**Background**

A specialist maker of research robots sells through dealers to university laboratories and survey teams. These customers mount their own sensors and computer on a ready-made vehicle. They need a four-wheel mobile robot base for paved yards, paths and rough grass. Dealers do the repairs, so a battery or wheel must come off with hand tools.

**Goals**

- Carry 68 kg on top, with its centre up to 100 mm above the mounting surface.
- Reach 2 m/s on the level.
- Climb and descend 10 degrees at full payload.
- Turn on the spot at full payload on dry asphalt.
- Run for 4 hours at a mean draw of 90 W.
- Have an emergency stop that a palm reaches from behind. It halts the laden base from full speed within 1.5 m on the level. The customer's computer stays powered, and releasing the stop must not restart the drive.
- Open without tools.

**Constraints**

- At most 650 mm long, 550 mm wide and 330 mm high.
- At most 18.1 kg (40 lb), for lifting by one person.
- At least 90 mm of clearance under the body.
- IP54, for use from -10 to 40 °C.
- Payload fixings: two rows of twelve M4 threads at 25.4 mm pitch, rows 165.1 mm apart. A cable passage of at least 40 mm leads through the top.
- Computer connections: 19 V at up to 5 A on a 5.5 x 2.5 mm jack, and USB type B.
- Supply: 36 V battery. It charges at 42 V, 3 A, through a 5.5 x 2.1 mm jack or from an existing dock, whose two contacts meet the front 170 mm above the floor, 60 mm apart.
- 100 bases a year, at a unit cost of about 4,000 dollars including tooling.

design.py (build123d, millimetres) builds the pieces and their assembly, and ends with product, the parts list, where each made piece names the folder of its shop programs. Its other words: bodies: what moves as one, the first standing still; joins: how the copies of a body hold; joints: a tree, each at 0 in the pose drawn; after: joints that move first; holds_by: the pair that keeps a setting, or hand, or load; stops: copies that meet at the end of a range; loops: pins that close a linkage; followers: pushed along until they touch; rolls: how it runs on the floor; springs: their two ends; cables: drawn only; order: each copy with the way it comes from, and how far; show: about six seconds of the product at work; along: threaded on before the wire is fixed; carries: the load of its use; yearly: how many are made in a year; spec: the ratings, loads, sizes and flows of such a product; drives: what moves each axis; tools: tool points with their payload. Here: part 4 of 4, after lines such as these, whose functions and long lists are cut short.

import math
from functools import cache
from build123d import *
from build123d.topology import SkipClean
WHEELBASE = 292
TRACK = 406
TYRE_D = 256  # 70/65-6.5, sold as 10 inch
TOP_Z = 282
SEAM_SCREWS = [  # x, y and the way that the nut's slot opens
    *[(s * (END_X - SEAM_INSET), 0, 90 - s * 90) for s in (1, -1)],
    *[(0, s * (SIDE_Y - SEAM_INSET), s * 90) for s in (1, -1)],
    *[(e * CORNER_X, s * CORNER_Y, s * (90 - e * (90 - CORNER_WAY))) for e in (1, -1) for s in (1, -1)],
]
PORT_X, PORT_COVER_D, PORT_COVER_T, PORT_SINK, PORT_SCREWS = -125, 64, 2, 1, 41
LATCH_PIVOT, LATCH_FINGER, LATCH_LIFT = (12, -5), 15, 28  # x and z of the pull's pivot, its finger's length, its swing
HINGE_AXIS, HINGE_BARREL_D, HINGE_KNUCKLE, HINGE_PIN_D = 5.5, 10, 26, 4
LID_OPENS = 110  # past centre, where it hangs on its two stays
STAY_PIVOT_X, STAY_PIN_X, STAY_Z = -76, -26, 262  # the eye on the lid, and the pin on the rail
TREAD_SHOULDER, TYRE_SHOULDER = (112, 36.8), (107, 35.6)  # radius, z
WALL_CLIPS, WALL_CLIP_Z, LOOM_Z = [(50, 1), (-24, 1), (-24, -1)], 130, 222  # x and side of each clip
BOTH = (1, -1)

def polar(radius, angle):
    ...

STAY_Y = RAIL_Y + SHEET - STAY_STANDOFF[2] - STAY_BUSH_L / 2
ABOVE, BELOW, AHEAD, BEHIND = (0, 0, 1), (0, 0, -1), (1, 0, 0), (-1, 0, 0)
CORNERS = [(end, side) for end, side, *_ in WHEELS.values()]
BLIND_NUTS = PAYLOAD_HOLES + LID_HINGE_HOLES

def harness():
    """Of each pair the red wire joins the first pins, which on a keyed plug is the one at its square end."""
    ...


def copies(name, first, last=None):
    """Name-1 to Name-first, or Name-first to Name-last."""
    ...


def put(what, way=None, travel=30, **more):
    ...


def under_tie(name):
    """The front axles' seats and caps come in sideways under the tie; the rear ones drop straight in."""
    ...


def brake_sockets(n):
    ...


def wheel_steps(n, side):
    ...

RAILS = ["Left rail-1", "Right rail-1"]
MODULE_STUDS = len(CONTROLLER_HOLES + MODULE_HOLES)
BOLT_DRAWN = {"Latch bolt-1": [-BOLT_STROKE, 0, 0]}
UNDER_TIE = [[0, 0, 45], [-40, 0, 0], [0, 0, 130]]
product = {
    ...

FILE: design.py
    # Rails
    #   BAT    battery, 36 V (42 V full), 30 A: 12 AWG pair to J1 of the power board, then fuse F1, 30 A.
    #   DRIVE  BAT through K1, a sealed DC relay for 40 A at 150 V: 14 AWG pairs from J2 and J3 to the controllers, each limited to 14 A from the battery.
    #   AUX    BAT through fuse F2, 5 A: the coils of K1 and of the brake relays (J12, J13), 0.25 A together.
    #   SW     AUX through the power button (J5): feeds the converter (J6), the precharge and the stop loop.
    #   19 V   converter, 5 A: pair to the output jack.
    #   CHG    42 V, 3 A from the charge socket (J7) or the dock contacts (J4), each through a diode, then fuse F3.
    #   5 V    each controller, 30 mA a channel, for the Hall boards; the CAN adapter is fed through the USB socket.
    # Loads
    #   Motors          a controller channel each: three 16 AWG phase wires, 23 A peak, by way of a brake board, with MR30 plugs.
    #   Hall boards     a six-core cable each (5 V, ground, three latches, thermistor), through the axle to the channel's sensor socket.
    #   Stop loop       stop button (J9) and the resistor's thermal switch (J11) in series hold K2, which only the start button (J10) pulls in.
    #                   When it opens, the stop line (J14, on through the CAN lead's fourth core) has both controllers brake to rest;
    #                   1.3 s later K1 cuts DRIVE and the brake relays drop. 19 V stays on.
    #   Brake boards    short each motor's phases whenever K1 is off, be it by a stop, the power button, a fuse or the battery's protection.
    #                   Laden it then stops within a metre on the level and creeps down ten degrees at 0.4 m/s; there is no parking brake.
    #   Brake resistor  J8, 10 A: a chopper loads DRIVE with it above 46 V, when the battery takes no charge.
    #   Commands        USB socket to CAN adapter to front controller to rear controller.
    "cables": harness(),
    "order": [
        *[step for n, (_, side) in enumerate(CORNERS, 1) for step in wheel_steps(n, side)],
        *[{"group": f"member {n}", "steps": [put(f"Cross member-{n}"), put(copies("Clamp stud", 8 * n - 7, 8 * n) + copies("Standoff", 4 * n + 3, 4 * n + 6), BELOW, 45)]} for n in (1, 2)],
        {"group": "tie", "steps": [put("Frame tie-1"), put(copies("Frame nut", 7, 8), AHEAD)]},
        *[{"group": f"rail {n}", "steps": [put(rail), put(f"Stay standoff-{n}", (0, s, 0))]} for n, rail, s in zip((1, 2), RAILS, BOTH)],
        {"group": "steel frame", "steps": [
            put("Frame tray-1"), put(copies("Frame nut", 6), ABOVE), put(copies("Module stud", MODULE_STUDS) + copies("Floor stud", 6), BELOW),
            put("@member 1", ABOVE, 70), put("@member 2", ABOVE, 70), put(copies("Upright", 4), ABOVE, 70),
            put("@rail 1", ABOVE), put("@rail 2", ABOVE), put("@tie", AHEAD, 40)]},
        *[{"group": f"brakes {n}", "steps": [put(f"Brake board-{n}"), put(brake_sockets(n), ABOVE)]} for n in (1, 2)],
        *[{"group": f"stay {n}", "steps": [put(f"Stay bracket-{n}"), put(f"Pivot nut-{n}", (0, -s, 0)),
                                           *[put(f"{piece}-{n}", (0, s, 0)) for piece in ("Lid stay", "Stay bush", "Stay screw")]]} for n, s in zip((1, 2), BOTH)],
        {"group": "board", "steps": [put("Power board-1"), put(copies("Power socket", 3) + copies("Auxiliary socket", 5) + copies("Signal socket", 6), ABOVE)]},
        {"group": "shelf", "steps": [put("Shelf-1"), put(copies("Standoff", 6), BELOW), put("@board", ABOVE), put(copies("Board screw", 6), ABOVE)]},
        {"group": "plate", "steps": [put("Lid-1"), put(copies("Blind nut", len(BLIND_NUTS)) + copies("Lid stud", 4), BELOW)]},
        {"group": "lid", "steps": [
            put(["Latch body-1", "Latch pull-1", "Latch bolt-1", "Latch spring-1", "Latch gasket-1"]),
            *[put(what, BELOW, 35, aside=BOLT_DRAWN) for what in ("@plate", "Latch nut-1")],
            *[put([f"Hinge fixed leaf-{n}", f"Hinge lid leaf-{n}"], ABOVE) for n in (1, 2)], put(copies("Lid screw", 4), ABOVE),
            put("@stay 1", BELOW), put("@stay 2", BELOW), put(copies("Bracket nut", 4), BELOW)]},
        {"group": "top", "steps": [put("Surround-1"), put(copies("Insert", 4), ABOVE), put("Lid gasket-1", ABOVE)]},
        {"group": "base", "steps": [
            put("Shell-1"),
            *[put(f"Nut block-{n}", path=[[0, -math.copysign(10, y), 0] if y else [-math.copysign(10, x), 0, 0], [0, 0, 30]]) for n, (x, y, _) in enumerate(SEAM_SCREWS, 1)],
            *[put(f"Seam nut-{n}", (*polar(1, way), 0), 20) for n, (_, _, way) in enumerate(SEAM_SCREWS, 1)],
            *[put(f"Grommet-{n}", (0, side, 0)) for n, (_, side) in enumerate(CORNERS, 1)],
            put("@steel frame", ABOVE, 160), put(copies("Belly washer", 6), BELOW), put(copies("Belly screw", 6), BELOW), *under_tie("Axle seat"),
            *[put(f"@wheel {n}", (0, side, 0), 90) for n, (_, side) in enumerate(CORNERS, 1)],
            *under_tie("Axle cap"), put(copies("Clamp nut", 16), ABOVE, 140),
            put(copies("Cable clip", 4), path=[[0, 0, 45], [-18, 0, 0], [0, 0, 130]]),
            *[put(f"Cable clip-{n}", path=[[0, -40 * s, 0], [0, 0, 160]]) for n, (_, s) in enumerate(WALL_CLIPS, 5)],
            put("@brakes 1", path=UNDER_TIE), put("@brakes 2", ABOVE, 170), put(copies("Board screw", 7, 14), ABOVE),
            *[put([f"Controller heat sink-{n}", f"Controller board-{n}"], ABOVE, 170) for n in (1, 2)],
            put("Converter-1", path=[[0, 0, 40], [0, 8, 0], [0, 0, 130]]), put(["CAN adapter-1", "Brake resistor-1"], ABOVE, 170),
            put(copies("Module nut", MODULE_STUDS) + copies("Pillar", 4), ABOVE, 170),
            put(copies("Phase plug", 4) + copies("Hall plug", 4) + copies("CAN plug", 5) + copies("Power plug", 4, 5) + ["USB plug-1"], ABOVE, 160),
            put(copies("Phase plug", 5, 6) + ["Signal plug-7"], path=UNDER_TIE), put(copies("Phase plug", 7, 8) + ["Signal plug-8"], ABOVE, 160),
            put(copies("Contact washer", 2), AHEAD, 50), put(copies("Dock contact", 2), AHEAD, 50),
            *[put(copies(name, 2), BEHIND) for name in ("Contact nut", "Ring terminal", "Terminal nut")],
            put(["Power button body-1", "Power button cap-1"], BEHIND, 80), put(["Stop button body-1", "Stop button head-1"], BEHIND, 80), put("Output jack-1", BEHIND, 60),
            put(["Start button body-1", "Start button cap-1"], BEHIND, 80), put("USB socket-1", BEHIND, 70),
            put(["Power button nut-1", "Stop button nut-1", "Start button nut-1", "USB socket nut-1", "Socket nut-2"], AHEAD, 45), put("Charge socket-1", (0, -1, 0)),
            put("Socket nut-1", path=[[0, 40, 0], [0, 0, 90]]),
            put(copies("Rail shim", 2), ABOVE), put("Seam seal-1", ABOVE), put(copies("Screw seal", 8), ABOVE), put("@top", ABOVE, 50), put(copies("Seam screw", 8), ABOVE, 50),
            # Shelf and battery go in, and come out again, through the lid's opening.
            put("@shelf", ABOVE, 120), put(copies("Shelf screw", 4), ABOVE, 120),
            *[put(copy, ABOVE, 180) for copy in ("Battery cradle-1", "Battery pad-1", "Battery-1", "Battery strap-1")], put(copies("Strap nut", 2), ABOVE, 170),
            put(copies("Power plug", 3) + copies("Auxiliary plug", 5) + copies("Signal plug", 6), ABOVE, 100),
            put("Keeper-1", ABOVE, 40), put(copies("Keeper screw", 2), BEHIND)]},
        # It is the lid that is lowered on the base, with its bolt drawn back, and likewise the latch that goes into the lid
        put("@lid"), put("@base", BELOW, 50, aside=BOLT_DRAWN), put(copies("Hinge screw", 4), ABOVE),
        # The stays are pinned to the rails with the lid open; as it is drawn shut, their pins' way leads through its port
        *[put(f"{piece}-{n}", path=[[0, -s * STAY_Y, 0], [PORT_X - STAY_PIN_X, 0, 0], [0, 0, 60]]) for n, s in zip((3, 4), BOTH) for piece in ("Stay bush", "Stay screw")],
        put("Port gasket-1", ABOVE), put("Port cover-1", ABOVE), put(copies("Port screw", 4), ABOVE),
    ],
    "show": [
        {"move": {"roll": 600}, "seconds": 1.5},
        {"move": {"roll": 0}, "seconds": 1.5},
        {"move": {"latch pull": LATCH_LIFT}, "seconds": 0.4},
        {"move": {"lid": LID_OPENS}, "seconds": 1.4},
        {"move": {"lid": 0}, "seconds": 1.1},
        {"move": {"latch pull": 0}, "seconds": 0.3},
    ],
    "spec": {"size": [WHEELBASE + TYRE_D, TRACK + 2 * TREAD_SHOULDER[1], TOP_Z + HINGE_AXIS + HINGE_BARREL_D / 2],
             "grams": 18100, "volts": 36, "watts": 90, "ip": 54, "run_hours": 4},
}
